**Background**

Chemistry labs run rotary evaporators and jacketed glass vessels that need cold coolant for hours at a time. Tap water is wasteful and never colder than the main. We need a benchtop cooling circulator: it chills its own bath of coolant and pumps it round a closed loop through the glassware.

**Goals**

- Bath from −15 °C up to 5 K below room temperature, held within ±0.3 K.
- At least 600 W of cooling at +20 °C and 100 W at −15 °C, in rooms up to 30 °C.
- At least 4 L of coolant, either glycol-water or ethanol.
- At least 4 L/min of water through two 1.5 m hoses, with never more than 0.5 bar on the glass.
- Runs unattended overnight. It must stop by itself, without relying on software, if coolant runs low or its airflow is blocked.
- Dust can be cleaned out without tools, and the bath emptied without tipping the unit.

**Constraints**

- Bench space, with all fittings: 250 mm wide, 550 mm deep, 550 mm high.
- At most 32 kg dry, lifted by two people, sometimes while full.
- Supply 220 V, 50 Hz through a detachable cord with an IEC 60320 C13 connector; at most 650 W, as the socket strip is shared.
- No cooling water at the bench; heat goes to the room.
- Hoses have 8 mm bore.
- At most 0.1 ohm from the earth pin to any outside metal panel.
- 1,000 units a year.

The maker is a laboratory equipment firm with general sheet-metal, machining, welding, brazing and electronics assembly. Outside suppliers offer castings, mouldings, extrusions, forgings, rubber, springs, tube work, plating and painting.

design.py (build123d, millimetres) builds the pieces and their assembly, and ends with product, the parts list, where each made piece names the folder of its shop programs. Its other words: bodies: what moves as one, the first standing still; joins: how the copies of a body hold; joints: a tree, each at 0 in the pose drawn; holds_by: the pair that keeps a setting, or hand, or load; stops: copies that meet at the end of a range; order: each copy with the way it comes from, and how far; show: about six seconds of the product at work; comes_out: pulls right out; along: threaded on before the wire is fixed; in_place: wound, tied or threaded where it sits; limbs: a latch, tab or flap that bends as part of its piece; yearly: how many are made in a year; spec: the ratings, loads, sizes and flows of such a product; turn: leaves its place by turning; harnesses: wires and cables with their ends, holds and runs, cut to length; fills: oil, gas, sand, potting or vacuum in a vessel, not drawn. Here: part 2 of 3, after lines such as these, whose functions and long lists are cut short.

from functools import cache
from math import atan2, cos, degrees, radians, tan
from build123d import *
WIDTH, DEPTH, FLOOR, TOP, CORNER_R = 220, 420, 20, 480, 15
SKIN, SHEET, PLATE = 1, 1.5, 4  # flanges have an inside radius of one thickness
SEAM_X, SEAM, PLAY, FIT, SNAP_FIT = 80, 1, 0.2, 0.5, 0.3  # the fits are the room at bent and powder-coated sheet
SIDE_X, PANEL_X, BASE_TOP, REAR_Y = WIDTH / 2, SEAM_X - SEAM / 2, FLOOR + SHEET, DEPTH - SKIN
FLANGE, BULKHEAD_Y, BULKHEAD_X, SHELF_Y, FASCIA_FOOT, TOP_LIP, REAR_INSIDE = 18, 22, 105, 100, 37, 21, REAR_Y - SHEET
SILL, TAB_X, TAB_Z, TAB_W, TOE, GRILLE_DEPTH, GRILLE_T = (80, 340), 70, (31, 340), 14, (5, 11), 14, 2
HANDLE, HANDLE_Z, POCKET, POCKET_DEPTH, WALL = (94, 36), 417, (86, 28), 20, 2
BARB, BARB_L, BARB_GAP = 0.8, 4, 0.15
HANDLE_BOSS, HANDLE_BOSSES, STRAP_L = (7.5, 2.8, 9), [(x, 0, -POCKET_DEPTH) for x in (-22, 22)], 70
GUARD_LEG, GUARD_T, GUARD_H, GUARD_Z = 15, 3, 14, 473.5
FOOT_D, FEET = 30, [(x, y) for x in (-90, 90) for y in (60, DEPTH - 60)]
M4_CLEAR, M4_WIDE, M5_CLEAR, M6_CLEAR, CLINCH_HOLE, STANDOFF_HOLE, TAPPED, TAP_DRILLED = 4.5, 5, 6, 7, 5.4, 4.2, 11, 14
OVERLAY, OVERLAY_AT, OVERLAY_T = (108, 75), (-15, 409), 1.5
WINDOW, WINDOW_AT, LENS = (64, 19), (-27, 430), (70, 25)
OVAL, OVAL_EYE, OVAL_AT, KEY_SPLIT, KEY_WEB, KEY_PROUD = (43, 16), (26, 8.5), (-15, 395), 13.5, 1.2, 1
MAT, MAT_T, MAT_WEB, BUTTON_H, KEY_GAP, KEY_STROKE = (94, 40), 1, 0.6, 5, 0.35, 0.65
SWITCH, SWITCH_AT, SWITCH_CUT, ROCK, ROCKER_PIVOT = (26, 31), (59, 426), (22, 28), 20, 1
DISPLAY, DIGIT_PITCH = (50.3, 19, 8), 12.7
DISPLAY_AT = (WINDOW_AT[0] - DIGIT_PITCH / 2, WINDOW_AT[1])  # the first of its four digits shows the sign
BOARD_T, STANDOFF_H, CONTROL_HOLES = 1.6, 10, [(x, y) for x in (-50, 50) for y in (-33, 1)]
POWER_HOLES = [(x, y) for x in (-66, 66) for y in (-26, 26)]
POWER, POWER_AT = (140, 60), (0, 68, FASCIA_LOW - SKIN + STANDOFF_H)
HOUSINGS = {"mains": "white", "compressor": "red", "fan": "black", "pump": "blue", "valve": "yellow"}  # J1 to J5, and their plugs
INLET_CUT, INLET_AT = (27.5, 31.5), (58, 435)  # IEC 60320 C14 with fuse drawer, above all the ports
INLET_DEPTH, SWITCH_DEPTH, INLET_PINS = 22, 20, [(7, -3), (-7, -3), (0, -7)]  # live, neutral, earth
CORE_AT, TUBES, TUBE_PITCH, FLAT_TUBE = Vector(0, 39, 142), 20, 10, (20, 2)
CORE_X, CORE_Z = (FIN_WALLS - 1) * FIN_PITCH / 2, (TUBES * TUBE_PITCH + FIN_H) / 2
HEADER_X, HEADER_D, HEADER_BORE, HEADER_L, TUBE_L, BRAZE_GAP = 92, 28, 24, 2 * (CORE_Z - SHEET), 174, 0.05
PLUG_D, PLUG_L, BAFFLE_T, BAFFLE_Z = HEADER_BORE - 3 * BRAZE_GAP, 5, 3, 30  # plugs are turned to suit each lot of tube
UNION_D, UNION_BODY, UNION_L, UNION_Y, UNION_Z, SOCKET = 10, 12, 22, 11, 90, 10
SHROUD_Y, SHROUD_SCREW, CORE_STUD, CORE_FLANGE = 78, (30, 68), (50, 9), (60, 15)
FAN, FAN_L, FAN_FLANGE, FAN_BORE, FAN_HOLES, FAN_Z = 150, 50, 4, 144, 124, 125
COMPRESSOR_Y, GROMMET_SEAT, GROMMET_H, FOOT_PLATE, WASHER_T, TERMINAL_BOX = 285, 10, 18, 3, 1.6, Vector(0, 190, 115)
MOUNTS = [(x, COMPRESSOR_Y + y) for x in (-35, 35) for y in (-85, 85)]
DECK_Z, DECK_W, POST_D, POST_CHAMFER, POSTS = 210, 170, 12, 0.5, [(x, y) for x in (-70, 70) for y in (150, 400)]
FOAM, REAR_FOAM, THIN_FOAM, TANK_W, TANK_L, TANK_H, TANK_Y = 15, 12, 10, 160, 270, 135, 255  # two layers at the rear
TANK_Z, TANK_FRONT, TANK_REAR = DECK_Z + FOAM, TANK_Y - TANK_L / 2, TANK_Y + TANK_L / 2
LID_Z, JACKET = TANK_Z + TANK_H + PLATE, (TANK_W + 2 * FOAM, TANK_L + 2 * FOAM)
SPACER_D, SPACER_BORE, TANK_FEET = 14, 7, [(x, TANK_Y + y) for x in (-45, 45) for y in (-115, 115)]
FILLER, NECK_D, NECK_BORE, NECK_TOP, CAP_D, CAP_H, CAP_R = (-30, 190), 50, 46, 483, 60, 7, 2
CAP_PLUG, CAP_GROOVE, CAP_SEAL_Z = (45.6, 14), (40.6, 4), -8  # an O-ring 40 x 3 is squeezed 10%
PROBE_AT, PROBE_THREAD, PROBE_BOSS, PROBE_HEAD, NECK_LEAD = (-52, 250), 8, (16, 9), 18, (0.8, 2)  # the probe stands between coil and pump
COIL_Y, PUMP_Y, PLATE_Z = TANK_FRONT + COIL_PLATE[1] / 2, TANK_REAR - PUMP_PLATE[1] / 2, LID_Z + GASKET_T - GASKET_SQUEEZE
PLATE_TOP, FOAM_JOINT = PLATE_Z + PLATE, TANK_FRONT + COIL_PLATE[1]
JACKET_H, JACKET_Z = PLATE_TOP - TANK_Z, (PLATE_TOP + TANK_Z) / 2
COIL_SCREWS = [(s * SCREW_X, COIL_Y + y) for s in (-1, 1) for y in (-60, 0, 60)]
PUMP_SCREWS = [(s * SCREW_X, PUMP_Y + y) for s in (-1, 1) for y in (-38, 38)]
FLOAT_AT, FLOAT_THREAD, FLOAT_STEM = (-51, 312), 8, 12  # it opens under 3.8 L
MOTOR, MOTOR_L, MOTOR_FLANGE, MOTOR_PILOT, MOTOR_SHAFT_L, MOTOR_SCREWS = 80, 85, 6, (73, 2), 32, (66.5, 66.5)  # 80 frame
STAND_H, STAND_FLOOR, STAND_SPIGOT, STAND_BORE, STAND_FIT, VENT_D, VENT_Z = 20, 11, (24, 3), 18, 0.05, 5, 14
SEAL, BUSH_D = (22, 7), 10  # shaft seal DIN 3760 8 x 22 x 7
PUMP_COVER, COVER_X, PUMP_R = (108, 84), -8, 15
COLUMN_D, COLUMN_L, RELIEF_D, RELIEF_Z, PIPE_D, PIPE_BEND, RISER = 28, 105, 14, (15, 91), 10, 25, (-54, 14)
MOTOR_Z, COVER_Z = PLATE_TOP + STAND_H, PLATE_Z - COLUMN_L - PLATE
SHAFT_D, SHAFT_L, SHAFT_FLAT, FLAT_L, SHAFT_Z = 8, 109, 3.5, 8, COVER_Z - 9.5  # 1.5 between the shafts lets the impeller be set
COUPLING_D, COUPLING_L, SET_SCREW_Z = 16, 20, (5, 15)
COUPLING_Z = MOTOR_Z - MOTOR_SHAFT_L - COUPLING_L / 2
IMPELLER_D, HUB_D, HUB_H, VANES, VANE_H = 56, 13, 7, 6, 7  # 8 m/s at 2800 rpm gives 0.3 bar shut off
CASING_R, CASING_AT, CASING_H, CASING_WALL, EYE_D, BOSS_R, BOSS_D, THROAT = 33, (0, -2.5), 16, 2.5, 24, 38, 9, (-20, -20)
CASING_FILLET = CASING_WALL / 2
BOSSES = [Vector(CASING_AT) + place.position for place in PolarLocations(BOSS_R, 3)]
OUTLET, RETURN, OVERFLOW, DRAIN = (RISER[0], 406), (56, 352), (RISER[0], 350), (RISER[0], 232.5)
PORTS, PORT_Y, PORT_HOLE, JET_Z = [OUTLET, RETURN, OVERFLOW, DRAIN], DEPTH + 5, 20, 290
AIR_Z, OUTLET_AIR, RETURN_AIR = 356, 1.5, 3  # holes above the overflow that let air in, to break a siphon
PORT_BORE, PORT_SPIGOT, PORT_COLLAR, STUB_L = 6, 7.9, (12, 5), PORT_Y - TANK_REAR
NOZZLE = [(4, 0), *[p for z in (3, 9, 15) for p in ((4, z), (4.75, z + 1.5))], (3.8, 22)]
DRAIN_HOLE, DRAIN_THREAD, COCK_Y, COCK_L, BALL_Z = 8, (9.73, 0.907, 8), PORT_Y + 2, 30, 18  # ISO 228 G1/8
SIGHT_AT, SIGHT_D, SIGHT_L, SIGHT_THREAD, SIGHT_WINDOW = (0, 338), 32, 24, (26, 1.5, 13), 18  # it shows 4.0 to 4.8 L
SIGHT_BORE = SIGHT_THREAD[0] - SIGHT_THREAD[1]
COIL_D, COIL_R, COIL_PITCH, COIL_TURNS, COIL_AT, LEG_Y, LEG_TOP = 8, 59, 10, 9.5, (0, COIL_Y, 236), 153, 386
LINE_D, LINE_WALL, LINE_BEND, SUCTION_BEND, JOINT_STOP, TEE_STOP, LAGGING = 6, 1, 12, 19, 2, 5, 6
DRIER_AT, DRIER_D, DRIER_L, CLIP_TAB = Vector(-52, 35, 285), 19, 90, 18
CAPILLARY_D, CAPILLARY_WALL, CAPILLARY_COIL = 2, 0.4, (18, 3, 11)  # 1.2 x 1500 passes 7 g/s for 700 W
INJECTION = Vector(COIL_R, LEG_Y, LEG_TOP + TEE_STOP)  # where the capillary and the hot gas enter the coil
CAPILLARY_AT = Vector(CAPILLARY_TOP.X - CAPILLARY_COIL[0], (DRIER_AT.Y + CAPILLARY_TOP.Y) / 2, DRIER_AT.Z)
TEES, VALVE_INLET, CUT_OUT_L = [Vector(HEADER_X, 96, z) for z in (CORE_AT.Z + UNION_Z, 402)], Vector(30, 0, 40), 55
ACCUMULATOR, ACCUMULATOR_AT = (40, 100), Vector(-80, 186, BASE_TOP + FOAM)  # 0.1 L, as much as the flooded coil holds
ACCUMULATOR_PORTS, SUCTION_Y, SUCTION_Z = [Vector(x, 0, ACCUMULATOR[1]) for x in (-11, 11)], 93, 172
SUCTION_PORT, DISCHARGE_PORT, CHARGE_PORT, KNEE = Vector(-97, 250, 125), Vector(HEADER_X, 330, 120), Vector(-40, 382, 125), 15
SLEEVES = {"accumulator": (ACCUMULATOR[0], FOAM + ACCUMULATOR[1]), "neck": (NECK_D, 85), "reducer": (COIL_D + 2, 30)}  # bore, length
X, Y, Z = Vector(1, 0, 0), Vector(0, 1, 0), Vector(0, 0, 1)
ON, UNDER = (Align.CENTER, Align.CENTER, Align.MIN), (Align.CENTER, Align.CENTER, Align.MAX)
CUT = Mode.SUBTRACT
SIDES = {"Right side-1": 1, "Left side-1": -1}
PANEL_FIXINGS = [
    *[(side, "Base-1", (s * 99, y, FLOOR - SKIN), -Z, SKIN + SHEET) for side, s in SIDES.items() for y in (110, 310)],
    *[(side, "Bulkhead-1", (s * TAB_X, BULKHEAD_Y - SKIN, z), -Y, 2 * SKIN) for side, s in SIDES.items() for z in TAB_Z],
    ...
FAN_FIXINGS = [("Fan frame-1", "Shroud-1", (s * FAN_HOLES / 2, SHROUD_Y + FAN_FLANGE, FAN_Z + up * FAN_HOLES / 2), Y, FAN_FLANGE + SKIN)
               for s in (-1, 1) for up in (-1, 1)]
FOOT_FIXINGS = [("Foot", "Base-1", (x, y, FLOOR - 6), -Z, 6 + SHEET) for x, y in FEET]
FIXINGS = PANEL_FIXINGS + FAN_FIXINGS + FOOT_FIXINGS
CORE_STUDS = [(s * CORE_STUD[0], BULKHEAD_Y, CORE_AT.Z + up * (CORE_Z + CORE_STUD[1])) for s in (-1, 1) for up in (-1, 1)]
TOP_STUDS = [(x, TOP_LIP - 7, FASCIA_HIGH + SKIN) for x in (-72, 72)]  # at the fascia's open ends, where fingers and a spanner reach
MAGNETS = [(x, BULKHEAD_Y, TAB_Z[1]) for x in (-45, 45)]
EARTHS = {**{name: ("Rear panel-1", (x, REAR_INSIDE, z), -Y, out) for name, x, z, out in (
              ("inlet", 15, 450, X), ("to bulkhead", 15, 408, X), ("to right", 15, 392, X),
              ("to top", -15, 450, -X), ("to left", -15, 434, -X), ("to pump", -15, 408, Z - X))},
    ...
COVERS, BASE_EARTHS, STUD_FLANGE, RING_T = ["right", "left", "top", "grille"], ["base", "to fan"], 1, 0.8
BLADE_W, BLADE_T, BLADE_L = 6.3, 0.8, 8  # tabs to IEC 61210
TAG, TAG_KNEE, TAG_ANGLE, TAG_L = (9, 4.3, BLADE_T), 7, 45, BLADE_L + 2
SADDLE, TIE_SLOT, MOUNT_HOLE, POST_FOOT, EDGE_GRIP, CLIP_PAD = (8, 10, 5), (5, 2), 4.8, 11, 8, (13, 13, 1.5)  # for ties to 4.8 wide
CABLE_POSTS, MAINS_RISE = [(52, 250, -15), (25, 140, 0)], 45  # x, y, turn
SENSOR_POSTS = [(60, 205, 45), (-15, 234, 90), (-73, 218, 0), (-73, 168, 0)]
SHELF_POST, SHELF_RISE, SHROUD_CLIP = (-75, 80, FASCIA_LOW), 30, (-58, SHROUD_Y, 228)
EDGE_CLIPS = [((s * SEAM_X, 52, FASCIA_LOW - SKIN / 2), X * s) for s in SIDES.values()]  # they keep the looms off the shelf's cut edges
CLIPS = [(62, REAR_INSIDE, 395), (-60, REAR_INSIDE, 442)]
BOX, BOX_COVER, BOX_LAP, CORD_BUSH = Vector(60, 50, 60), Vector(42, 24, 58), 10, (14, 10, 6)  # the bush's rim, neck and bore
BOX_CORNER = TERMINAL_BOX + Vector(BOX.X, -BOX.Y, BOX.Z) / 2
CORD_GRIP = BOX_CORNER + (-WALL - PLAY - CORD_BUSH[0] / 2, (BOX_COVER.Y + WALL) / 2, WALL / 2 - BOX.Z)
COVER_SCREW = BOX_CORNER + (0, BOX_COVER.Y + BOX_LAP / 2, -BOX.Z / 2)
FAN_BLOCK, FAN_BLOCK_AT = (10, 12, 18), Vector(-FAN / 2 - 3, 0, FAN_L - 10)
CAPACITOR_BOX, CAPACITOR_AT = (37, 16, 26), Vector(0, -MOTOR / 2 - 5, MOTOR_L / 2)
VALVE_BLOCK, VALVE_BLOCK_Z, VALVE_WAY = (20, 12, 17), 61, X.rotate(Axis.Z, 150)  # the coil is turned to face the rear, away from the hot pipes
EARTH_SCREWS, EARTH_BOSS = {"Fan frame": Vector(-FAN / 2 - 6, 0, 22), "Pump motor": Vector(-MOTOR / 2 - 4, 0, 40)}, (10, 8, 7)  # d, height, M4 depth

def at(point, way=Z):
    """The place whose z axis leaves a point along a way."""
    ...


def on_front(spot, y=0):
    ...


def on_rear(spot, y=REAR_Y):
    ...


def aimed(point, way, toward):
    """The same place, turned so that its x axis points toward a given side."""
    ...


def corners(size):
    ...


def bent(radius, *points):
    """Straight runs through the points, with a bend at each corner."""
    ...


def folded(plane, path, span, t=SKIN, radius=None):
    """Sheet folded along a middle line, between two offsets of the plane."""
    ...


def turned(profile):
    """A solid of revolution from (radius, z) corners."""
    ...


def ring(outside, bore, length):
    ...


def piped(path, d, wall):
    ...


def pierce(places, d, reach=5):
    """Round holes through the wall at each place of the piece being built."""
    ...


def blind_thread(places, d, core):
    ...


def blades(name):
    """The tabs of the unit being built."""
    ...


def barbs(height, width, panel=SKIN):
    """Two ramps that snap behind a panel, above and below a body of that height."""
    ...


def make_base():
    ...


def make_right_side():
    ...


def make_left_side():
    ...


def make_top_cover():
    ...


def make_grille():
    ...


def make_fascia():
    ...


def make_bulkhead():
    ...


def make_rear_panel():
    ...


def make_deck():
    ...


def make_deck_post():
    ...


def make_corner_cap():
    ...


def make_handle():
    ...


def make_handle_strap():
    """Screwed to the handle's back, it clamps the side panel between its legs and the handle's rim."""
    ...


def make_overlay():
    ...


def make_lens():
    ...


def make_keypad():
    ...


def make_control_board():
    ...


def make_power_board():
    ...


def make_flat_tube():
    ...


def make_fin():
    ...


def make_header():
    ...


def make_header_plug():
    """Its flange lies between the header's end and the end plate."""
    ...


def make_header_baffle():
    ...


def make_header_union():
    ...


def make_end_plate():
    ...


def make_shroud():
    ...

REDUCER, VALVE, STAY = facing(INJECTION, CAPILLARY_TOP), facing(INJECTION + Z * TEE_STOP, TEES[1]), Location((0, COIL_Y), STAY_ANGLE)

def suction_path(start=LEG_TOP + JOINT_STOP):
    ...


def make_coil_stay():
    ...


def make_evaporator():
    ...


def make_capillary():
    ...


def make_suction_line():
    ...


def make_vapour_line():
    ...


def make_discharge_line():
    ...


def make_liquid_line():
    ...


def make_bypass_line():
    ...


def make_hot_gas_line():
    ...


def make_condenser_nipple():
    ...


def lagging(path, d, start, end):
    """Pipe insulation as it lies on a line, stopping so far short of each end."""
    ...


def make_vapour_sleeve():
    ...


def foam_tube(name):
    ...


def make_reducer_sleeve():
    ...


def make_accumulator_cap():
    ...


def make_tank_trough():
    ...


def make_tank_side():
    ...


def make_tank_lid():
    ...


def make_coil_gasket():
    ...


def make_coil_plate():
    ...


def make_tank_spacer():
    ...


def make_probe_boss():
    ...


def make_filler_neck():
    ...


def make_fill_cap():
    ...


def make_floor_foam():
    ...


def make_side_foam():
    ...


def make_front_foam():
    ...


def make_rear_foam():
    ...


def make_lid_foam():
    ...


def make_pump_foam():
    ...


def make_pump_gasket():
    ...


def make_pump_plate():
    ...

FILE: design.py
def make_motor_stand():
    """It centres the motor on the plate, keeps the cold from it and holds the shaft seal; the room above the seal is vented."""
    with BuildPart() as p:
        Box(MOTOR, MOTOR, STAND_H, align=ON)
        Cylinder((STAND_SPIGOT[0] - STAND_FIT) / 2, STAND_SPIGOT[1], align=UNDER)
        with Locations((0, 0, STAND_FLOOR)):
            Cylinder((MOTOR_PILOT[0] + STAND_FIT) / 2, STAND_H, align=ON, mode=CUT)
            CounterBoreHole(STAND_BORE / 2, SEAL[0] / 2, SEAL[1])
        pierce([at((0, 0, VENT_Z), way) for way in (X, Y)], VENT_D, MOTOR)
        pierce(corners(MOTOR_SCREWS), M4_CLEAR, STAND_H)
    return p.part


def make_pump_column():
    with BuildPart() as p:
        add(ring(COLUMN_D, COLUMN_D - 2 * SHEET, COLUMN_L))
        # the lower windows wet the bush; the upper ones, above the liquid, vent the column and let a key reach the set screw
        pierce([at((0, 0, z), X) for z in RELIEF_Z], RELIEF_D, COLUMN_D)
    return p.part


def make_pump_cover():
    with BuildPart() as p:
        with BuildSketch(), Locations((COVER_X, 0)):
            RectangleRounded(*PUMP_COVER, PUMP_R)
        extrude(amount=PLATE)
        Hole(BUSH_D / 2)
        pierce([RISER], PIPE_D + PLAY)
        pierce(BOSSES, 4)
    return p.part


def riser_path():
    x, y = RISER[0], PUMP_Y + RISER[1]
    return bent(PIPE_BEND, (x, y, COVER_Z), (x, y, OUTLET[1]), (x, PORT_Y, OUTLET[1]))


def make_riser():
    with BuildPart() as p:
        add(piped(riser_path(), PIPE_D, LINE_WALL))
        pierce([at((RISER[0] - PIPE_D / 2, PUMP_Y + RISER[1], AIR_Z), -X)], OUTLET_AIR)  # it sprays at the tank's side
    return p.part


def casing(wall):
    """An eccentric chamber that widens into a tangent throat under the riser, with a wall round it and under it."""
    with BuildPart() as p:
        with BuildSketch() as s:
            with Locations(CASING_AT):
                Circle(CASING_R + wall)
            SlotCenterPoint((Vector(THROAT) + Vector(RISER)) / 2, RISER, PIPE_D + 2 * wall)
            fillet(s.vertices().sort_by_distance(CASING_AT)[:2], CASING_FILLET)  # where the throat leaves the chamber
        extrude(amount=CASING_WALL - CASING_H - wall, taper=1)
        fillet(p.edges().group_by(Axis.Z)[0], CASING_FILLET + wall)
    return p.part


def make_volute():
    with BuildPart() as p:
        add(casing(CASING_WALL))
        with Locations(*BOSSES):
            Cone(BOSS_D / 2 - 0.2, BOSS_D / 2, CASING_H, align=UNDER)
            Cone(M4_CLEAR / 2 + 0.2, M4_CLEAR / 2, CASING_H, align=UNDER, mode=CUT)
        add(casing(0), mode=CUT)
        pierce([(0, 0, -CASING_H)], EYE_D)
    return p.part


def shaft_socket():
    with BuildPart() as p:
        Cylinder(SHAFT_D / 2 + 0.05, HUB_H, align=UNDER)
        split(bisect_by=Plane.YZ.offset(SHAFT_FLAT + 0.05), keep=Keep.BOTTOM)
    return p.part


def make_impeller():
    with BuildPart() as p:
        Cylinder(IMPELLER_D / 2, WALL, align=UNDER)
        with BuildSketch(Plane.XY.offset(-WALL)), PolarLocations((IMPELLER_D + EYE_D) / 4 - 0.5, VANES):
            SlotOverall((IMPELLER_D - EYE_D) / 2, WALL)
        extrude(amount=-VANE_H, taper=1)
        Cone(HUB_D / 2 - 0.2, HUB_D / 2, HUB_H + WALL, align=UNDER)
        add(shaft_socket(), mode=CUT)
        Hole(M4_CLEAR / 2)
    return p.part


def make_pump_shaft():
    with BuildPart() as p:
        Cylinder(SHAFT_D / 2, SHAFT_L, align=ON)
        with Locations((SHAFT_FLAT, 0, 0), (SHAFT_FLAT, 0, SHAFT_L)):
            Box(SHAFT_D, SHAFT_D, 2 * FLAT_L, align=(Align.MIN, Align.CENTER, Align.CENTER), mode=CUT)
        blind_thread([(0, 0, 0)], 4, 3.3)
    return p.part


def make_coupling():
    with BuildPart() as p:
        add(ring(COUPLING_D, SHAFT_D, COUPLING_L))
        pierce([at((COUPLING_D / 2, 0, z), X) for z in SET_SCREW_Z], 4, reach=COUPLING_D / 2)
    return p.part


# ---- Rear ports

def return_path():
    """It enters above the level and jets along the side of the coil, which sets the bath circling through the turns."""
    x, z = RETURN
    return bent(PIPE_BEND, (x, PORT_Y, z), (x, PUMP_Y + 25, z), (x, PUMP_Y - 35, JET_Z), (x, COIL_Y + 65, JET_Z))


def make_return_pipe():
    with BuildPart() as p:
        add(piped(return_path(), PIPE_D, LINE_WALL))
        pierce([(RETURN[0], TANK_REAR - 16, RETURN[1] + PIPE_D / 2)], RETURN_AIR)
    return p.part


def make_tank_stub():
    return ring(PIPE_D, PIPE_D - 2 * LINE_WALL, STUB_L + SHEET)


def spigoted(outline):
    """A bored fitting with a short spigot that locates it for welding."""
    bore, spigot = PORT_BORE / 2, PORT_SPIGOT / 2
    return turned([(bore, -SHEET), (spigot, -SHEET), (spigot, 0), *outline, (bore, outline[-1][1])])


def make_hose_barb():
    d, high = PORT_COLLAR
    return spigoted([(d / 2, 0), (d / 2, high), *[(r, high + z) for r, z in NOZZLE]])


def make_drain_port():
    d, _, length = DRAIN_THREAD
    return spigoted([(PIPE_D / 2, 0), (PIPE_D / 2, STUB_L), (d / 2, STUB_L), (d / 2, STUB_L + length)])


def make_sight_boss():
    with BuildPart() as p:
        add(ring(SIGHT_D, SIGHT_BORE, SIGHT_L))
        pierce([(0, 0, SIGHT_L)], SIGHT_THREAD[0], SIGHT_THREAD[2])
    return p.part


# ---- Bought units

def cover_outline():
    """The corner of the compressor's terminal box that its cover takes up."""
    with BuildPart() as p, Locations(BOX_CORNER):
        for size in (BOX_COVER, (WALL, BOX_COVER.Y + BOX_LAP, BOX.Z)):
            Box(*size, align=(Align.MAX, Align.MIN, Align.MAX))
    return p.part


def make_terminal_cover():
    with BuildPart() as p:
        add(cover_outline())
        with Locations(BOX_CORNER + (-WALL, WALL, -WALL)):
            Box(*BOX_COVER, align=(Align.MAX, Align.MIN, Align.MAX), mode=CUT)
        pierce([at(COVER_SCREW, X)], M4_CLEAR)
    return p.part


def make_cord_bush():
    rim, neck, bore = (d / 2 for d in CORD_BUSH)
    half = [(neck, WALL / 2), (rim, WALL / 2), (rim, 2 * WALL), (bore, 2 * WALL)]
    return turned(half + [(r, -z) for r, z in half[::-1]])  # its two hinged halves are drawn shut, as one


def make_compressor():
    with BuildPart() as p:
        with BuildSketch(Plane.XY.offset(BASE_TOP + GROMMET_SEAT + 2)), Locations((0, COMPRESSOR_Y)):
            RectangleRounded(146, 176, 70)
        extrude(amount=164)
        fillet(p.edges().filter_by(Plane.XY), 50)
        with Locations((0, COMPRESSOR_Y, BASE_TOP + GROMMET_SEAT)):
            Box(96, 196, FOOT_PLATE, align=ON)
        pierce([(*spot, BASE_TOP + GROMMET_SEAT) for spot in MOUNTS], 16)
        with Locations(TERMINAL_BOX):  # start relay, capacitor and overload
            Box(*BOX)
        add(cover_outline(), mode=CUT)
        with BuildSketch(Plane(CORD_GRIP)):
            SlotCenterPoint((CORD_BUSH[0], 0), (0, 0), CORD_BUSH[1])
        extrude(amount=WALL, both=True, mode=CUT)
        pierce([at(COVER_SCREW, X)], 4, TAPPED)
        blades("Compressor")
        for port, way, inward, d in ((SUCTION_PORT, Z, X, COIL_D), (DISCHARGE_PORT, Y, -X, LINE_D), (CHARGE_PORT, -X, -Y, LINE_D)):
            knee = port - way * KNEE
            add(piped(bent(LINE_BEND, knee + inward * 45, knee, port + way * SOCKET), d + 2, LINE_WALL + 1))
            pierce([at(port + way * SOCKET, way)], d + 2 * BRAZE_GAP, SOCKET)
    return p.part


def make_grommet():
    low, high = GROMMET_SEAT, GROMMET_SEAT + FOOT_PLATE
    return turned([(3.1, 3), (4.5, 0), (12, 0), (12, low), (8, low), (8, high), (9.5, high), (8, GROMMET_H), (3.1, GROMMET_H)])


def socketed(outside, first, second, bore):
    """A copper fitting with a brazing socket at each end."""
    a, b, end = first / 2 + BRAZE_GAP, second / 2 + BRAZE_GAP, outside[-1][1]
    return turned([(a, 0), *outside, (b, end), (b, end - SOCKET), (bore[1] / 2, end - SOCKET), (bore[0] / 2, SOCKET), (a, SOCKET)])


def tee(low, high, branch):
    """A copper tee about its middle, with brazing sockets below, above and toward +x."""
    arm = TEE_STOP + SOCKET
    with BuildPart() as p:
        add(Pos(0, 0, -arm) * socketed([(low / 2 + 1, 0), (low / 2 + 1, 2 * arm)], low, high, (low - 2, high - 2)))
        with Locations(at((arm, 0, 0), X)):
            Cylinder(branch / 2 + 0.8, arm - 1, align=UNDER)
            CounterBoreHole(0.3 * branch, branch / 2 + BRAZE_GAP, SOCKET, arm)
        Cylinder(high / 2 - 1, 2 * TEE_STOP, mode=CUT)
    return p.part


def make_accumulator():
    d, high = ACCUMULATOR
    with BuildPart() as p:  # without the U-tube and its oil bleed hole inside
        Cylinder(d / 2, high, align=ON)
        fillet(p.edges().filter_by(GeomType.CIRCLE), 3)
        Cylinder(3, 25, align=UNDER)
        with Locations((0, 0, high / 2)):
            Cylinder(d / 2 - SHEET, high - 2 * SHEET, mode=CUT)
        with Locations(*[port + Z * SOCKET for port in ACCUMULATOR_PORTS]):
            Cylinder(COIL_D / 2 + 1, SOCKET, align=UNDER)
            CounterBoreHole(COIL_D / 2 - 1, COIL_D / 2 + BRAZE_GAP, SOCKET, 2 * SOCKET)
    return p.part


def make_hot_gas_valve():
    """An angle valve: the inlet tail at its side, the outlet tail below and the coil on top."""
    x, _, z = VALVE_INLET
    with BuildPart() as p:
        add(turned([(0, 0), (LINE_D / 2, 0), (LINE_D / 2, z - 7), (8, z - 7), (8, z + 7), (14, z + 7), (14, z + 35), (0, z + 35)]))
        with Locations(at((x + SOCKET, 0, z), X)):
            Cylinder(LINE_D / 2 + 1, x + SOCKET, align=UNDER)
            Cylinder(LINE_D / 2 + BRAZE_GAP, SOCKET, align=UNDER, mode=CUT)
        with Locations(aimed(Z * VALVE_BLOCK_Z, VALVE_WAY, Z)):
            Box(*VALVE_BLOCK, align=ON)
        blades("Hot gas valve")
    return p.part


def make_drier_clip():
    r = DRIER_D / 2 + SHEET
    with BuildPart() as p:
        with BuildSketch(Plane.YZ):
            Circle(r)
            with Locations((-r, 0)):
                Rectangle(SHEET, CLIP_TAB + 6, align=Align.MIN)
            Circle(DRIER_D / 2, mode=CUT)
        extrude(amount=6, both=True)
        pierce([at((0, -r, CLIP_TAB), Y)], M4_CLEAR)
    return p.part


def make_capillary_tie():
    length = CAPILLARY_COIL[1] * (CAPILLARY_COIL[2] - 1)
    with BuildPart() as p:
        with BuildSketch(Plane.XZ), Locations((-CAPILLARY_COIL[0], (length + CAPILLARY_COIL[1]) / 2)):
            SlotCenterToCenter(length, CAPILLARY_D + 2, rotation=90)
            SlotCenterToCenter(length, CAPILLARY_D + 0.1, rotation=90, mode=CUT)
        extrude(amount=1.25, both=True)
    return p.part


def make_drain_valve():
    with BuildPart() as p:
        add(hexagon(14, COCK_L))
        add(turned([(0, COCK_L), *[(r, COCK_L + z) for r, z in NOZZLE], (0, COCK_L + NOZZLE[-1][1])]))
        Hole(2.75)
        pierce([(0, 0, 0)], DRAIN_THREAD[0], DRAIN_THREAD[2])
        with Locations(at((0, 0, BALL_Z), -Y)):
            Sphere(5, mode=CUT)
            Cylinder(2, 10, align=ON, mode=CUT)
    return p.part


def make_drain_lever():
    with BuildPart() as p:
        Sphere(5)
        Cylinder(2, 9, align=ON)
        pierce([at((0, 0, 0), X)], 5.5)
        with BuildSketch(Plane.XY.offset(9)):
            SlotCenterPoint((11, 0), (0, 0), 9)
        extrude(amount=6)
    return p.part


def earth_boss(name):
    d, high, depth = EARTH_BOSS
    with Locations(at(EARTH_SCREWS[name], -X)):
        Cylinder(d / 2, high, align=UNDER)
        Hole(2, depth)


def make_fan_frame():
    with BuildPart() as p:
        with BuildSketch():
            RectangleRounded(FAN, FAN, 8)
        extrude(amount=FAN_FLANGE)
        Cylinder(FAN_BORE / 2 + 2, FAN_L, align=ON)
        Hole(FAN_BORE / 2)
        with Locations((0, 0, FAN_L)):
            Cylinder(30, 8, align=UNDER)
            with PolarLocations(0, 2, 45, 180):
                Box(FAN_BORE + 2, 6, 4, align=UNDER)
        pierce(corners((FAN_HOLES, FAN_HOLES)), M4_CLEAR)
        with Locations(FAN_BLOCK_AT):  # terminal block
            Box(*FAN_BLOCK)
        blades("Fan frame")
        earth_boss("Fan frame")
    return p.part


def make_fan_rotor():
    with BuildPart() as p:
        with Locations((0, 0, FAN_L - 8)):
            Cylinder(30, 36, align=UNDER)
        with Locations((0, 0, 24)), PolarLocations(45, 5):
            Box(46, 44, 1.5, rotation=(35, 0, 0))
    return p.part


def make_pump_motor():
    with BuildPart() as p:
        Box(MOTOR, MOTOR, MOTOR_FLANGE, align=ON)
        Cylinder(MOTOR / 2 - 0.5, MOTOR_L, align=ON)
        Cylinder(MOTOR_PILOT[0] / 2, MOTOR_PILOT[1], align=UNDER)
        with Locations(CAPACITOR_AT):  # run capacitor
            Box(*CAPACITOR_BOX)
        blades("Pump motor")
        earth_boss("Pump motor")
        pierce(corners(MOTOR_SCREWS), M4_WIDE, MOTOR_FLANGE)
        add(make_motor_shaft(), mode=CUT)
    return p.part


def make_motor_shaft():
    with BuildPart() as p:
        with Locations((0, 0, -MOTOR_SHAFT_L)):
            Cylinder(SHAFT_D / 2, MOTOR_SHAFT_L + MOTOR_L - 8, align=ON)
            with Locations((SHAFT_FLAT + SHAFT_D / 2, 0)):
                Box(SHAFT_D, SHAFT_D, 12, align=ON, mode=CUT)
    return p.part


def make_switch_body():
    with BuildPart() as p:
        Box(*SWITCH, 2.5, align=ON)
        fillet(p.edges().filter_by(Axis.Z), 1.5)
        Box(*SWITCH_CUT, SWITCH_DEPTH, align=UNDER)
        add(barbs(SWITCH_CUT[1], 10))
        Box(19, 25, 16, mode=CUT)
        blades("Switch body")
    return p.part


def make_rocker():
    with BuildPart() as p:
        with BuildSketch(Plane.YZ):
            Polygon((-11.5, 4), (-10, -3), (0, -8), (10, -3), (11.5, 4), (0, 3), align=None, rotation=ROCK / 2)
        extrude(amount=9.3, both=True)
        Cylinder(1.5, 19, rotation=(0, 90, 0))
    return p.part


def make_inlet():
    # IEC 60320 C14, without its keyed corners, longer earth pin and fuse drawer
    with BuildPart() as p:
        Box(31, 35, 2.5, align=ON)
        Box(*INLET_CUT, INLET_DEPTH, align=UNDER)
        add(barbs(INLET_CUT[1], 10, SHEET))
        with Locations((0, -5, 2.5)):
            Box(24, 16, 17, align=UNDER, mode=CUT)
        with Locations(*INLET_PINS):
            Box(2, 4, INLET_DEPTH, align=UNDER)
        blades("Mains inlet")
    return p.part


def make_digits():
    """The lit segments of the display, on their light guide."""
    bars = dict(a=(0.8, 6.4, 0), b=(3.9, 3.2, 82), c=(3.1, -3.2, 82), d=(-0.8, -6.4, 0), e=(-3.9, -3.2, 82), f=(-3.1, 3.2, 82), g=(0, 0, 0))
    with BuildPart() as p:
        Box(DISPLAY[0] - 2, DISPLAY[1] - 2, 1, align=ON)
        with BuildSketch():
            for i, lit in enumerate(("abged", "afgecd", "afgcd")):
                with Locations(*[Location((x + (i - 0.5) * DIGIT_PITCH, y), angle) for x, y, angle in map(bars.get, lit)]):
                    SlotOverall(5.6, 1.4)
            with Locations((DIGIT_PITCH - 1, -6.4)):
                Circle(0.8)
        extrude(amount=DISPLAY[2])
    return p.part


def make_display():
    with BuildPart() as p:
        Box(*DISPLAY, align=ON)
        add(make_digits(), mode=CUT)
    return p.part


def screw(d, length):
    return turned([(0, -length), (d / 2, -length), (d / 2, 0), (0.95 * d, 0), (0.95 * d, 0.35 * d), (0.6 * d, 0.75 * d), (0, 0.75 * d)])


def hexagon(across, high, bore=0, shank=()):
    with BuildPart() as p:
        with BuildSketch():
            RegularPolygon(across / 2, 6, major_radius=False)
        extrude(amount=high)
        for d, length in shank:
            Cylinder(d / 2, length, align=UNDER)
        if bore:
            Hole(bore / 2)
    return p.part


def make_neck_seal():
    # A V-ring, pressed from 9 to 7 high by the top cover, keeps spills out; only part of its stretch and squeeze is drawn
    return turned([(NECK_D / 2 + r, z) for r, z in ((-0.7, -7), (4.5, -7), (4.5, -2.5), (1.5, -2.5), (5, 0.2), (4.6, 0.8), (3.4, 0.8), (-0.7, -1.8))])


def saddle(rise):
    """The head of a tie mount: the bundle lies on it along y, and the tie passes under its bridge."""
    with Locations((0, 0, rise)):
        Box(*SADDLE, align=ON)
    with Locations((0, 0, rise + SADDLE[2] / 2)):
        Box(SADDLE[0], *TIE_SLOT, mode=CUT)


def make_cable_clip():
    with BuildPart() as p:
        Box(*CLIP_PAD, align=ON)
        saddle(CLIP_PAD[2])
    return p.part


def push_mount(rise):
    r, back = MOUNT_HOLE / 2 - PLAY, -SKIN - BARB_GAP
    with BuildPart() as p:
        add(turned([(0, rise), (r, rise), (r, back), (r + 0.5, back), (r - BARB, back - BARB_L), (0, back - BARB_L)]))
        Box(2 * MOUNT_HOLE, 2.5, BARB_L - back, align=UNDER, mode=CUT)
        if rise:
            Cylinder(SADDLE[0] / 2, rise, align=ON)
        saddle(rise)
    return p.part


def screw_mount(rise):
    with BuildPart() as p:
        add(turned([(0, -PLATE), (2, -PLATE), (2, 0), (POST_FOOT / 2, 0), (POST_FOOT / 2, rise), (0, rise)]))
        saddle(rise)
    return p.part


def make_edge_clip():
    with BuildPart() as p:  # without the steel claws inside its jaws
        Box(SADDLE[0], SKIN + 2 * WALL, EDGE_GRIP, align=UNDER)
        Box(SADDLE[0], SKIN, EDGE_GRIP, align=UNDER, mode=CUT)
        saddle(0)
    return p.part


def make_earth_tag():
    knee = Vector(TAG_KNEE, BLADE_T / 2)
    with BuildPart() as p:
        add(ring(*TAG))
        add(folded(Plane.XZ, [(TAG[1] / 2 + 1, knee.Y), knee, knee + X.rotate(Axis.Z, TAG_ANGLE) * TAG_L], (-BLADE_W / 2, BLADE_W / 2), BLADE_T))
    return p.part


def weld_stud(d, length):
    """ISO 13918 type PT, welded by its flange."""
    return turned([(0, 0), (d / 2 + 0.75, 0), (d / 2 + 0.75, STUD_FLANGE), (d / 2, STUD_FLANGE), (d / 2, length), (0, length)])


def stud(d, length):
    return Cylinder(d / 2, length, align=ON)


CONTROL_BOARD, POWER_BOARD = on_front(OVERLAY_AT, STANDOFF_H + BOARD_T), Pos(POWER_AT)
UNITS = {"Mains inlet": on_rear(INLET_AT), "Switch body": on_front(SWITCH_AT), "Compressor": Location(), "Hot gas valve": VALVE,
         "Fan frame": on_rear((0, FAN_Z), SHROUD_Y), "Pump motor": Pos(0, PUMP_Y, MOTOR_Z)}
TIE_MOUNTS = {"Cable post": (MAINS_RISE, [Location((x, y, PLATE_TOP), turn) for x, y, turn in CABLE_POSTS]),  # the saddle's rise, and each copy's place
              "Sensor post": (FOAM, [Location((x, y, PLATE_TOP), turn) for x, y, turn in SENSOR_POSTS]),
              "Shelf post": (SHELF_RISE, [Pos(SHELF_POST)]), "Shroud clip": (0, [at(SHROUD_CLIP, Y)]),
              "Edge clip": (0, [at(*clip) for clip in EDGE_CLIPS]), "Cable clip": (CLIP_PAD[2], [aimed(spot, -Y, Z) for spot in CLIPS])}

if __name__ == "__main__":
    core, pump, fan = Pos(CORE_AT), Pos(0, PUMP_Y), UNITS["Fan frame"]
    both_ways = [core, core * Rot(0, 180, 0)]
    corner_places = [Pos(0, DEPTH / 2, GUARD_Z) * Rot(*turn) * Pos(SIDE_X - CORNER_R, CORNER_R - DEPTH / 2)
                     for turn in ((0, 0, 0), (180, 0, 0), (0, 180, 0), (0, 0, 180))]
    control_holes, power_holes = [CONTROL_BOARD * Pos(c) for c in CONTROL_HOLES], [POWER_BOARD * Pos(c) for c in POWER_HOLES]
    stud_places = [(at(spot, Y), SKIN + SHEET) for spot in CORE_STUDS] + [(at(spot, -Z), 2 * SKIN) for spot in TOP_STUDS]
    earth_places = [(aimed(spot, way, out), STUD_FLANGE + RING_T) for _, spot, way, out in EARTHS.values()]
    handle_places = [at((s * SIDE_X, DEPTH / 2, HANDLE_Z), X * s) for s in SIDES.values()]
    union_places = [way * at((HEADER_X, UNION_Y, UNION_Z), Y) for way in both_ways]
    drier_stud = on_rear((DRIER_AT.X + DRIER_L / 2, DRIER_AT.Z + CLIP_TAB), BULKHEAD_Y + SKIN)
    flip, sight, foam_top = Rot(180, 0, 0), on_rear(SIGHT_AT, TANK_REAR + SIGHT_L), PLATE_TOP + FOAM

    corner_cap, handle, post, grommet, spacer = make_corner_cap(), make_handle(), make_deck_post(), make_grommet(), make_tank_spacer()
    flat_tube, fin, header, plug, union, end_plate = make_flat_tube(), make_fin(), make_header(), make_header_plug(), make_header_union(), make_end_plate()
    tank_side, side_foam, barb, strap, baffle = make_tank_side(), make_side_foam(), make_hose_barb(), make_handle_strap(), make_header_baffle()
    foot = turned([(M4_CLEAR / 2, 0), (M4_CLEAR / 2, -6), (6, -6), (6, -FLOOR), (FOOT_D / 2 - 2, -FLOOR), (FOOT_D / 2 - 1, 1 - FLOOR), (FOOT_D / 2, 0)])
    clinch_nut = turned([(2, -0.9), (CLINCH_HOLE / 2, -0.9), (CLINCH_HOLE / 2, 0), (3.95, 0), (3.95, 2), (2, 2)])
    magnet = turned([(2, 0), (6.5, 0), (6.5, BULKHEAD_Y - GRILLE_T), (0, BULKHEAD_Y - GRILLE_T), (0, 8), (2, 8)])
    sleeve_joint = [(COIL_D / 2 + 1, 0), (COIL_D / 2 + 1, 2 * SOCKET + JOINT_STOP)]
    tube_joint, lock_nut = socketed(sleeve_joint, COIL_D, COIL_D, (6, 6)), hexagon(10, 7, 6)
    drier = socketed([(4, 0), (4, SOCKET), (DRIER_D / 2, 20), (DRIER_D / 2, DRIER_L - 20), (2.5, DRIER_L - SOCKET), (2.5, DRIER_L)], LINE_D, CAPILLARY_D, (4, 1.5))
    charge_valve = turned([(0, 0), (LINE_D / 2, 0), (LINE_D / 2, 35), (6.5, 38), (6.5, 58), (0, 58)])
    pressure_switch = turned([(0, 0), (LINE_D / 2, 0), (LINE_D / 2, 28), (10, 30), (10, CUT_OUT_L), (0, CUT_OUT_L)])
    float_switch = turned([(0, FLOAT_STEM), (4, FLOAT_STEM), (4, 0), (8, 0), (8, -4), (4, -4), (4, -30), (12, -30), (12, -54), (4, -54), (4, -62), (0, -62)])
    wrap = turned([(UNION_BODY / 2, -8), (7, -8), (7, 1), (4, 10), (LINE_D / 2, 10), (LINE_D / 2, 0), (UNION_BODY / 2, 0)])
    bush = turned([(4.04, -1), (7.5, -1), (7.5, 0), (BUSH_D / 2 + 0.02, 0), (BUSH_D / 2 + 0.02, 5), (4.04, 5)])
    lip_seal = turned([(3.8, 1), (6, 4), (9, 4), (9, 0), (SEAL[0] / 2 + 0.1, 0), (SEAL[0] / 2 + 0.1, SEAL[1]), (4.3, SEAL[1])])
    port_grommet = turned([(4.9, -4), (12.5, -4), (12.5, -SHEET), (PORT_HOLE / 2, -SHEET), (PORT_HOLE / 2, 0), (12.5, 0), (12.5, 2.5), (4.9, 2.5)])
    probe, flange_nut = hexagon(13, PROBE_HEAD, shank=[(PROBE_THREAD, 8), (4, 110)]), hexagon(7, 4.5, 4) + ring(10, 4, 1)

    assembly = Compound(children=[
        Location() * make_base(),  # Base-1
        Location() * make_right_side(),  # Right side-1
        Location() * make_left_side(),  # Left side-1
        Location() * make_top_cover(),  # Top cover-1
        Location() * make_grille(),  # Grille-1
        Location() * make_fascia(),  # Fascia-1
        Location() * make_bulkhead(),  # Bulkhead-1
        Location() * make_rear_panel(),  # Rear panel-1
        Location() * make_deck(),  # Deck-1
        Location() * make_shroud(),  # Shroud-1
        *[Pos(*spot, BASE_TOP) * post for spot in POSTS],  # Deck post
        *[place * corner_cap for place in corner_places],  # Corner cap
        *[place * handle for place in handle_places],  # Handle
        *[place * strap for place in handle_places],  # Handle strap

        *[place * at(spot, -Z) * Pos(0, 0, HANDLE_BOSS[2] + SHEET) * screw(3.5, 9.5) for place in handle_places for spot in HANDLE_BOSSES],  # Handle screw
        *[Pos(*spot, FLOOR) * foot for spot in FEET],  # Foot
        *[at(spot, -Y) * magnet for spot in MAGNETS],  # Magnet
        on_front(OVERLAY_AT) * make_overlay(),  # Overlay-1
        on_front(WINDOW_AT, SKIN) * make_lens(),  # Lens-1
        on_front(OVAL_AT, SKIN) * make_keypad(),  # Keypad-1
        CONTROL_BOARD * make_control_board(),  # Control board-1
        on_front(DISPLAY_AT, STANDOFF_H) * make_display(),  # Display-1
        on_front(DISPLAY_AT, STANDOFF_H) * make_digits(),  # LED digits-1
        POWER_BOARD * make_power_board(),  # Power board-1
        UNITS["Switch body"] * make_switch_body(),  # Switch body-1
        on_front(SWITCH_AT, -ROCKER_PIVOT) * make_rocker(),  # Rocker-1
        UNITS["Mains inlet"] * make_inlet(),  # Mains inlet-1
        *[place * weld_stud(4, 10) for place, _ in earth_places],  # Earth stud
        *[place * Pos(0, 0, STUD_FLANGE) * make_earth_tag() for place, _ in earth_places[-len(COVERS):]],  # Earth tag
        *[UNITS[name] * at(spot, -X) * Pos(0, 0, RING_T) * screw(4, 6) for name, spot in EARTH_SCREWS.items()],  # Earth screw
        *[place * make_cable_clip() for place in TIE_MOUNTS["Cable clip"][1]],  # Cable clip
        at(SHROUD_CLIP, Y) * push_mount(0),  # Shroud clip-1
        Pos(SHELF_POST) * push_mount(SHELF_RISE),  # Shelf post-1
        *[place * make_edge_clip() for place in TIE_MOUNTS["Edge clip"][1]],  # Edge clip
        *[place * screw_mount(MAINS_RISE) for place in TIE_MOUNTS["Cable post"][1]],  # Cable post
        *[place * screw_mount(FOAM) for place in TIE_MOUNTS["Sensor post"][1]],  # Sensor post
        *[core * place * flat_tube for place in [Pos(0, 0, (i - (TUBES - 1) / 2) * TUBE_PITCH) for i in range(TUBES)]],  # Flat tube
        *[core * Pos(-CORE_X, -FLAT_TUBE[0] / 2, i * TUBE_PITCH - CORE_Z) * fin for i in range(TUBES + 1)],  # Fin
        *[way * Pos(HEADER_X, 0) * header for way in both_ways],  # Header
        *[way * at((HEADER_X, 0, up * HEADER_L / 2), Z * -up) * plug for way in both_ways for up in (1, -1)],  # Header plug
        *[way * Pos(HEADER_X, 0, BAFFLE_Z - BAFFLE_T / 2) * baffle for way in both_ways],  # Header baffle
        *[place * union for place in union_places],  # Header union
        *[place * Pos(0, 0, UNION_L) * wrap for place in union_places],  # Joint wrap
        *[way * Pos(0, 0, CORE_Z) * end_plate for way in both_ways],  # End plate
        fan * make_fan_frame(),  # Fan frame-1
        fan * make_fan_rotor(),  # Fan rotor-1
        Location() * make_compressor(),  # Compressor-1
        Pos(CORD_GRIP) * make_cord_bush(),  # Cord bush-1
        Location() * make_terminal_cover(),  # Terminal cover-1
        at(COVER_SCREW, X) * screw(4, 10),  # Cover screw-1
        *[Pos(*spot, BASE_TOP) * grommet for spot in MOUNTS],  # Grommet
        Location() * make_discharge_line(),  # Discharge line-1
        *[Location(spot, angle) * tee(LINE_D, LINE_D, LINE_D) for spot, angle in zip(TEES, (-90, 90))],  # Tee
        at(TEES[0] - Y * TEE_STOP, -Y) * make_condenser_nipple(),  # Condenser nipple-1
        Pos(TEES[0] + Z * TEE_STOP) * make_hot_gas_line(),  # Hot gas line-1
        at(TEES[1] + Y * TEE_STOP, Y) * pressure_switch,  # Pressure switch-1
        Location() * make_bypass_line(),  # Bypass line-1
        VALVE * make_hot_gas_valve(),  # Hot gas valve-1
        Location() * make_liquid_line(),  # Liquid line-1
        at(DRIER_AT, X) * drier,  # Filter drier-1
        Pos(DRIER_AT + X * DRIER_L / 2) * make_drier_clip(),  # Drier clip-1
        drier_stud * weld_stud(4, 10),  # Drier stud-1
        Location() * make_capillary(),  # Capillary-1
        Pos(CAPILLARY_AT) * make_capillary_tie(),  # Capillary tie-1
        REDUCER * at((SLEEVES["reducer"][0] / 2 + LAGGING, 0, 0), X) * ring(10, CAPILLARY_D + PLAY, 58),  # Capillary sleeve-1
        REDUCER * tee(COIL_D, LINE_D, CAPILLARY_D),  # Reducer-1
        REDUCER * Pos(0, 0, foam_top - INJECTION.Z) * make_reducer_sleeve(),  # Reducer sleeve-1
        Location() * make_evaporator(),  # Evaporator-1
        STAY * make_coil_stay(),  # Coil stay-1
        Pos(-COIL_R, LEG_Y, LEG_TOP - SOCKET) * tube_joint,  # Tube joint-1
        Location() * make_suction_line(),  # Suction line-1
        Location() * lagging(suction_path(foam_top), COIL_D, 0, THIN_FOAM),  # Suction sleeve-1
        Pos(ACCUMULATOR_AT) * make_accumulator(),  # Accumulator-1
        Pos(ACCUMULATOR_AT - Z * FOAM) * foam_tube("accumulator"),  # Accumulator sleeve-1
        Pos(ACCUMULATOR_AT + Z * ACCUMULATOR[1]) * make_accumulator_cap(),  # Accumulator cap-1
        Location() * make_vapour_line(),  # Vapour line-1
        Location() * make_vapour_sleeve(),  # Vapour sleeve-1
        at(CHARGE_PORT, -X) * charge_valve,  # Charging valve-1
        Pos(0, TANK_Y, TANK_Z) * make_tank_trough(),  # Tank trough-1
        *[at((s * (TANK_W - SHEET) / 2, TANK_Y, TANK_Z + TANK_H / 2), X) * tank_side for s in SIDES.values()],  # Tank side
        Pos(0, 0, LID_Z - PLATE) * make_tank_lid(),  # Tank lid-1
        on_front(OVERFLOW, PORT_Y) * make_tank_stub(),  # Tank stub-1
        Location() * make_return_pipe(),  # Return pipe-1
        on_rear(SIGHT_AT, TANK_REAR) * make_sight_boss(),  # Sight boss-1
        sight * hexagon(27, 8, SIGHT_WINDOW, [(SIGHT_THREAD[0], 9)]),  # Sight glass-1
        sight * Pos(0, 0, 2) * stud(SIGHT_WINDOW, 4),  # Sight window-1
        *[Pos(spot) * spacer for spot in [*[(*foot, DECK_Z) for foot in TANK_FEET], ACCUMULATOR_AT - Z * FOAM]],  # Tank spacer
        Pos(0, 0, LID_Z) * make_coil_gasket(),  # Coil gasket-1
        Pos(0, 0, PLATE_Z) * make_coil_plate(),  # Coil plate-1
        Pos(*FILLER, PLATE_TOP) * make_filler_neck(),  # Filler neck-1
        Pos(*FILLER, foam_top) * foam_tube("neck"),  # Neck sleeve-1
        Pos(*FILLER, NECK_TOP) * make_fill_cap(),  # Fill cap-1
        Pos(*FILLER, NECK_TOP + CAP_SEAL_Z) * Torus(21.5, 1.5),  # Cap seal-1
        Pos(*FILLER, TOP - SKIN) * make_neck_seal(),  # Neck seal-1
        Pos(*PROBE_AT, PLATE_TOP) * make_probe_boss(),  # Probe boss-1
        Pos(*PROBE_AT, PLATE_TOP + PROBE_BOSS[1]) * probe,  # Probe-1
        Pos(*FLOAT_AT, PLATE_Z) * float_switch,  # Float switch-1
        Pos(*FLOAT_AT, PLATE_TOP) * hexagon(13, 4, FLOAT_THREAD),  # Float nut-1
        Pos(0, 0, DECK_Z) * make_floor_foam(),  # Floor foam-1
        *[at((s * TANK_W / 2, TANK_Y, JACKET_Z), X * s) * side_foam for s in SIDES.values()],  # Side foam
        on_front((0, TANK_Z), TANK_FRONT) * make_front_foam(),  # Front foam-1
        *[on_front((0, 0), TANK_REAR + layer * REAR_FOAM) * make_rear_foam() for layer in (1, 2)],  # Rear foam
        Pos(0, 0, PLATE_TOP) * make_lid_foam(),  # Lid foam-1
        Pos(0, 0, PLATE_TOP) * make_pump_foam(),  # Pump foam-1
        Pos(0, 0, LID_Z) * make_pump_gasket(),  # Pump gasket-1
        Pos(0, 0, PLATE_Z) * make_pump_plate(),  # Pump plate-1
        pump * Pos(0, 0, COVER_Z + PLATE) * make_pump_column(),  # Pump column-1
        pump * Pos(0, 0, COVER_Z) * make_pump_cover(),  # Pump cover-1
        pump * Pos(0, 0, COVER_Z) * bush,  # Shaft bush-1
        Location() * make_riser(),  # Riser-1
        Location() * lagging(riser_path(), PIPE_D, PLATE_TOP + THIN_FOAM - COVER_Z, PORT_Y - REAR_INSIDE + 2.5),  # Riser sleeve-1
        pump * Pos(0, 0, COVER_Z) * make_volute(),  # Volute-1
        pump * Pos(0, 0, PLATE_TOP) * make_motor_stand(),  # Motor stand-1
        pump * Pos(0, 0, PLATE_TOP + STAND_FLOOR - SEAL[1]) * lip_seal,  # Shaft seal-1
        UNITS["Pump motor"] * make_pump_motor(),  # Pump motor-1
        pump * Pos(0, 0, MOTOR_Z) * make_motor_shaft(),  # Motor shaft-1
        pump * Pos(0, 0, COUPLING_Z) * make_coupling(),  # Coupling-1
        pump * Pos(0, 0, SHAFT_Z) * make_pump_shaft(),  # Pump shaft-1
        pump * Pos(0, 0, SHAFT_Z + HUB_H) * make_impeller(),  # Impeller-1
        *[on_rear(port, PORT_Y) * barb for port in PORTS[:3]],  # Hose barb
        *[on_rear(port) * port_grommet for port in PORTS],  # Port grommet
        on_rear(DRAIN, TANK_REAR) * make_drain_port(),  # Drain port-1
        on_rear(DRAIN, COCK_Y) * make_drain_valve(),  # Drain valve-1
        Pos(DRAIN[0], COCK_Y + BALL_Z, DRAIN[1]) * make_drain_lever(),  # Drain lever-1
        *[at(point, -way) * Pos(0, 0, grip) * clinch_nut for _, _, point, way, grip in FIXINGS],  # Clinch nut
        *[at(point, way) * screw(4, 6) for _, _, point, way, _ in PANEL_FIXINGS],  # Panel screw
        *[at(point, way) * hexagon(7, 2.8, shank=[(4, 8)]) for _, _, point, way, _ in FAN_FIXINGS],  # Fan screw
        *[at(point, way) * screw(4, 10) for _, _, point, way, _ in FOOT_FIXINGS],  # Foot screw
        *[at(spot, Y) * Pos(0, 0, SKIN) * screw(4, 6) for spot in MAGNETS],  # Magnet screw
        *[place * stud(4, 8) for place, _ in stud_places],  # Stud
        *[place * Pos(0, 0, grip) * flange_nut for place, grip in earth_places + stud_places + [(drier_stud, STUD_FLANGE + SHEET)]],  # Nut
        *[place * ring(STANDOFF_HOLE, 3, STANDOFF_H) for place in [h * Pos(0, 0, BOARD_T + STANDOFF_H) * flip for h in control_holes]],  # Standoff
        *[hole * Pos(0, 0, -STANDOFF_H) * ring(STANDOFF_HOLE, 3, STANDOFF_H) for hole in power_holes],  # Standoff
        *[hole * flip * screw(3, 6) for hole in control_holes],  # Board screw
        *[hole * Pos(0, 0, BOARD_T) * screw(3, 6) for hole in power_holes],  # Board screw
        *[Pos(*spot, BASE_TOP) * weld_stud(6, 30) for spot in MOUNTS],  # Mount stud
        *[Pos(*spot, BASE_TOP + GROMMET_H) * ring(18, 6.4, WASHER_T) for spot in MOUNTS],  # Mount washer
        *[Pos(*spot, BASE_TOP + GROMMET_H + WASHER_T) * lock_nut for spot in MOUNTS],  # Mount nut
        at(ACCUMULATOR_AT - Z * (FOAM + SHEET), -Z) * lock_nut,  # Mount nut-5
        *[at((*spot, z), way) * screw(5, 10) for z, way in ((DECK_Z, Z), (FLOOR, -Z)) for spot in POSTS],  # Post screw
        *[at((*spot, TANK_Z), -Z) * weld_stud(5, 25) for spot in TANK_FEET],  # Tank stud
        *[at((*spot, DECK_Z - SHEET), -Z) * hexagon(8, 6.2, 5) for spot in TANK_FEET],  # Tank nut
        *[Pos(*spot, PLATE_TOP) * screw(4, 10) for spot in COIL_SCREWS + PUMP_SCREWS],  # Plate screw
        *[pump * Pos(0, 0, MOTOR_Z + MOTOR_FLANGE) * spot * screw(4, 30) for spot in corners(MOTOR_SCREWS)],  # Motor screw
        pump * at((0, 0, SHAFT_Z - WALL), -Z) * screw(4, 10),  # Pump screw-1
        *[pump * at((spot.X, spot.Y, COVER_Z - CASING_H), -Z) * screw(4, 20) for spot in BOSSES],  # Volute screw
        *[pump * at((SHAFT_FLAT + 5, 0, COUPLING_Z + z), X) * Cylinder(2, 5, align=UNDER) for z in SET_SCREW_Z],  # Set screw
    ])


# ---- The product

def copies(piece, last, first=1):
    return [f"{piece}-{i}" for i in range(first, last + 1)]


def made(material, finish, *names, **more):
    return {name: {"folder": name.lower().replace(" ", "_"), "material": material, "finish": finish, **more} for name in names}


def unit(name, finish, material, grams, **more):
    return {"bought": name, "finish": finish, "material": material, "grams": grams, **more}


def thread(male, d, pitch, start, end):
    return {"male": male, "d": d, "pitch": pitch, "from": [0, 0, start], "to": [0, 0, end]}


def tapped_m4(mouth, inward):
    return [{"male": False, "d": 4, "pitch": 0.7, "from": mouth, "to": mouth + inward}]


def put(names, way=None, travel=20):
    names = [names] if isinstance(names, str) else names
    return {"put": names, "from": way, "travel": travel} if way else {"put": names}


def group(name, *steps):
    return {"group": name, "steps": list(steps)}


def press_nuts(copy):
    return [put(f"Clinch nut-{i}", -way, 5) for i, (_, host, _, way, _) in enumerate(FIXINGS, 1) if host == copy]


def screw_on(copy):
    return [put(f"Panel screw-{i}", way, 12) for i, (held, _, _, way, _) in enumerate(PANEL_FIXINGS, 1) if held == copy]


def earth_part(part, name):
    return f"{part}-{(COVERS if part == 'Earth tag' else list(EARTHS)).index(name) + 1}"


def earthing(copy):
    """A panel's studs. A cover gets its tag and nut at once; the other nuts wait for their ring terminals."""
    return [put(earth_part(part, name), way, 12) for name, (host, _, way, _) in EARTHS.items() if host == copy
            for part in (("Earth stud", "Earth tag", "Nut") if name in COVERS else ("Earth stud",))]


def key_limb(name, spot):
    out = Vector(spot).normalized()
    half = Vector(9, 12, 4.5) if out.X else Vector(25, 6, 4.5)
    arm = min(half.X, half.Y)
    root = Plane(on_front(OVAL_AT, SKIN)).from_local_coords(Vector(spot) - out * arm)
    return {"name": name, "of": "Keypad-1", "box": [Vector(spot) - half, Vector(spot) + half],
            "at": root, "axis": Z.cross(out).rotate(Axis.X, 90), "range": [0, degrees(KEY_STROKE / arm)]}


# ---- Wiring
# Mains and earth wires are H05V2-K (90 C), and silicone at the pump's motor and the valve's coil. None is under 0.75 mm2, which the inlet's
# T6.3 A fuse protects, and each terminal takes one wire. The 5 V wires are insulated for 300 V. Ties and mounts are heat-stabilised

AMPS = {"mains": 3.9, "compressor": 3.1, "fan": 0.25, "pump": 0.45, "valve": 0.05, "relay": 0.08, "controls": 0.3}
GREEN_YELLOW, WIRED_AFTER = "1 mm2 green-yellow", "Cord bush-1"


def plug_in(ref, host="Power board-1"):
    return {"board": host, "ref": ref}


def mains_plugs(*names):
    """JST VH (250 V, 10 A, latched) with three ways: neutral, empty, live."""
    return {f"{name} plug": {**plug_in(f"J{i}"), "by": "JST VH 3", "keyed": f"{colour} housing on a {colour} header"}
            for i, (name, colour) in enumerate(HOUSINGS.items(), 1) if name in names}
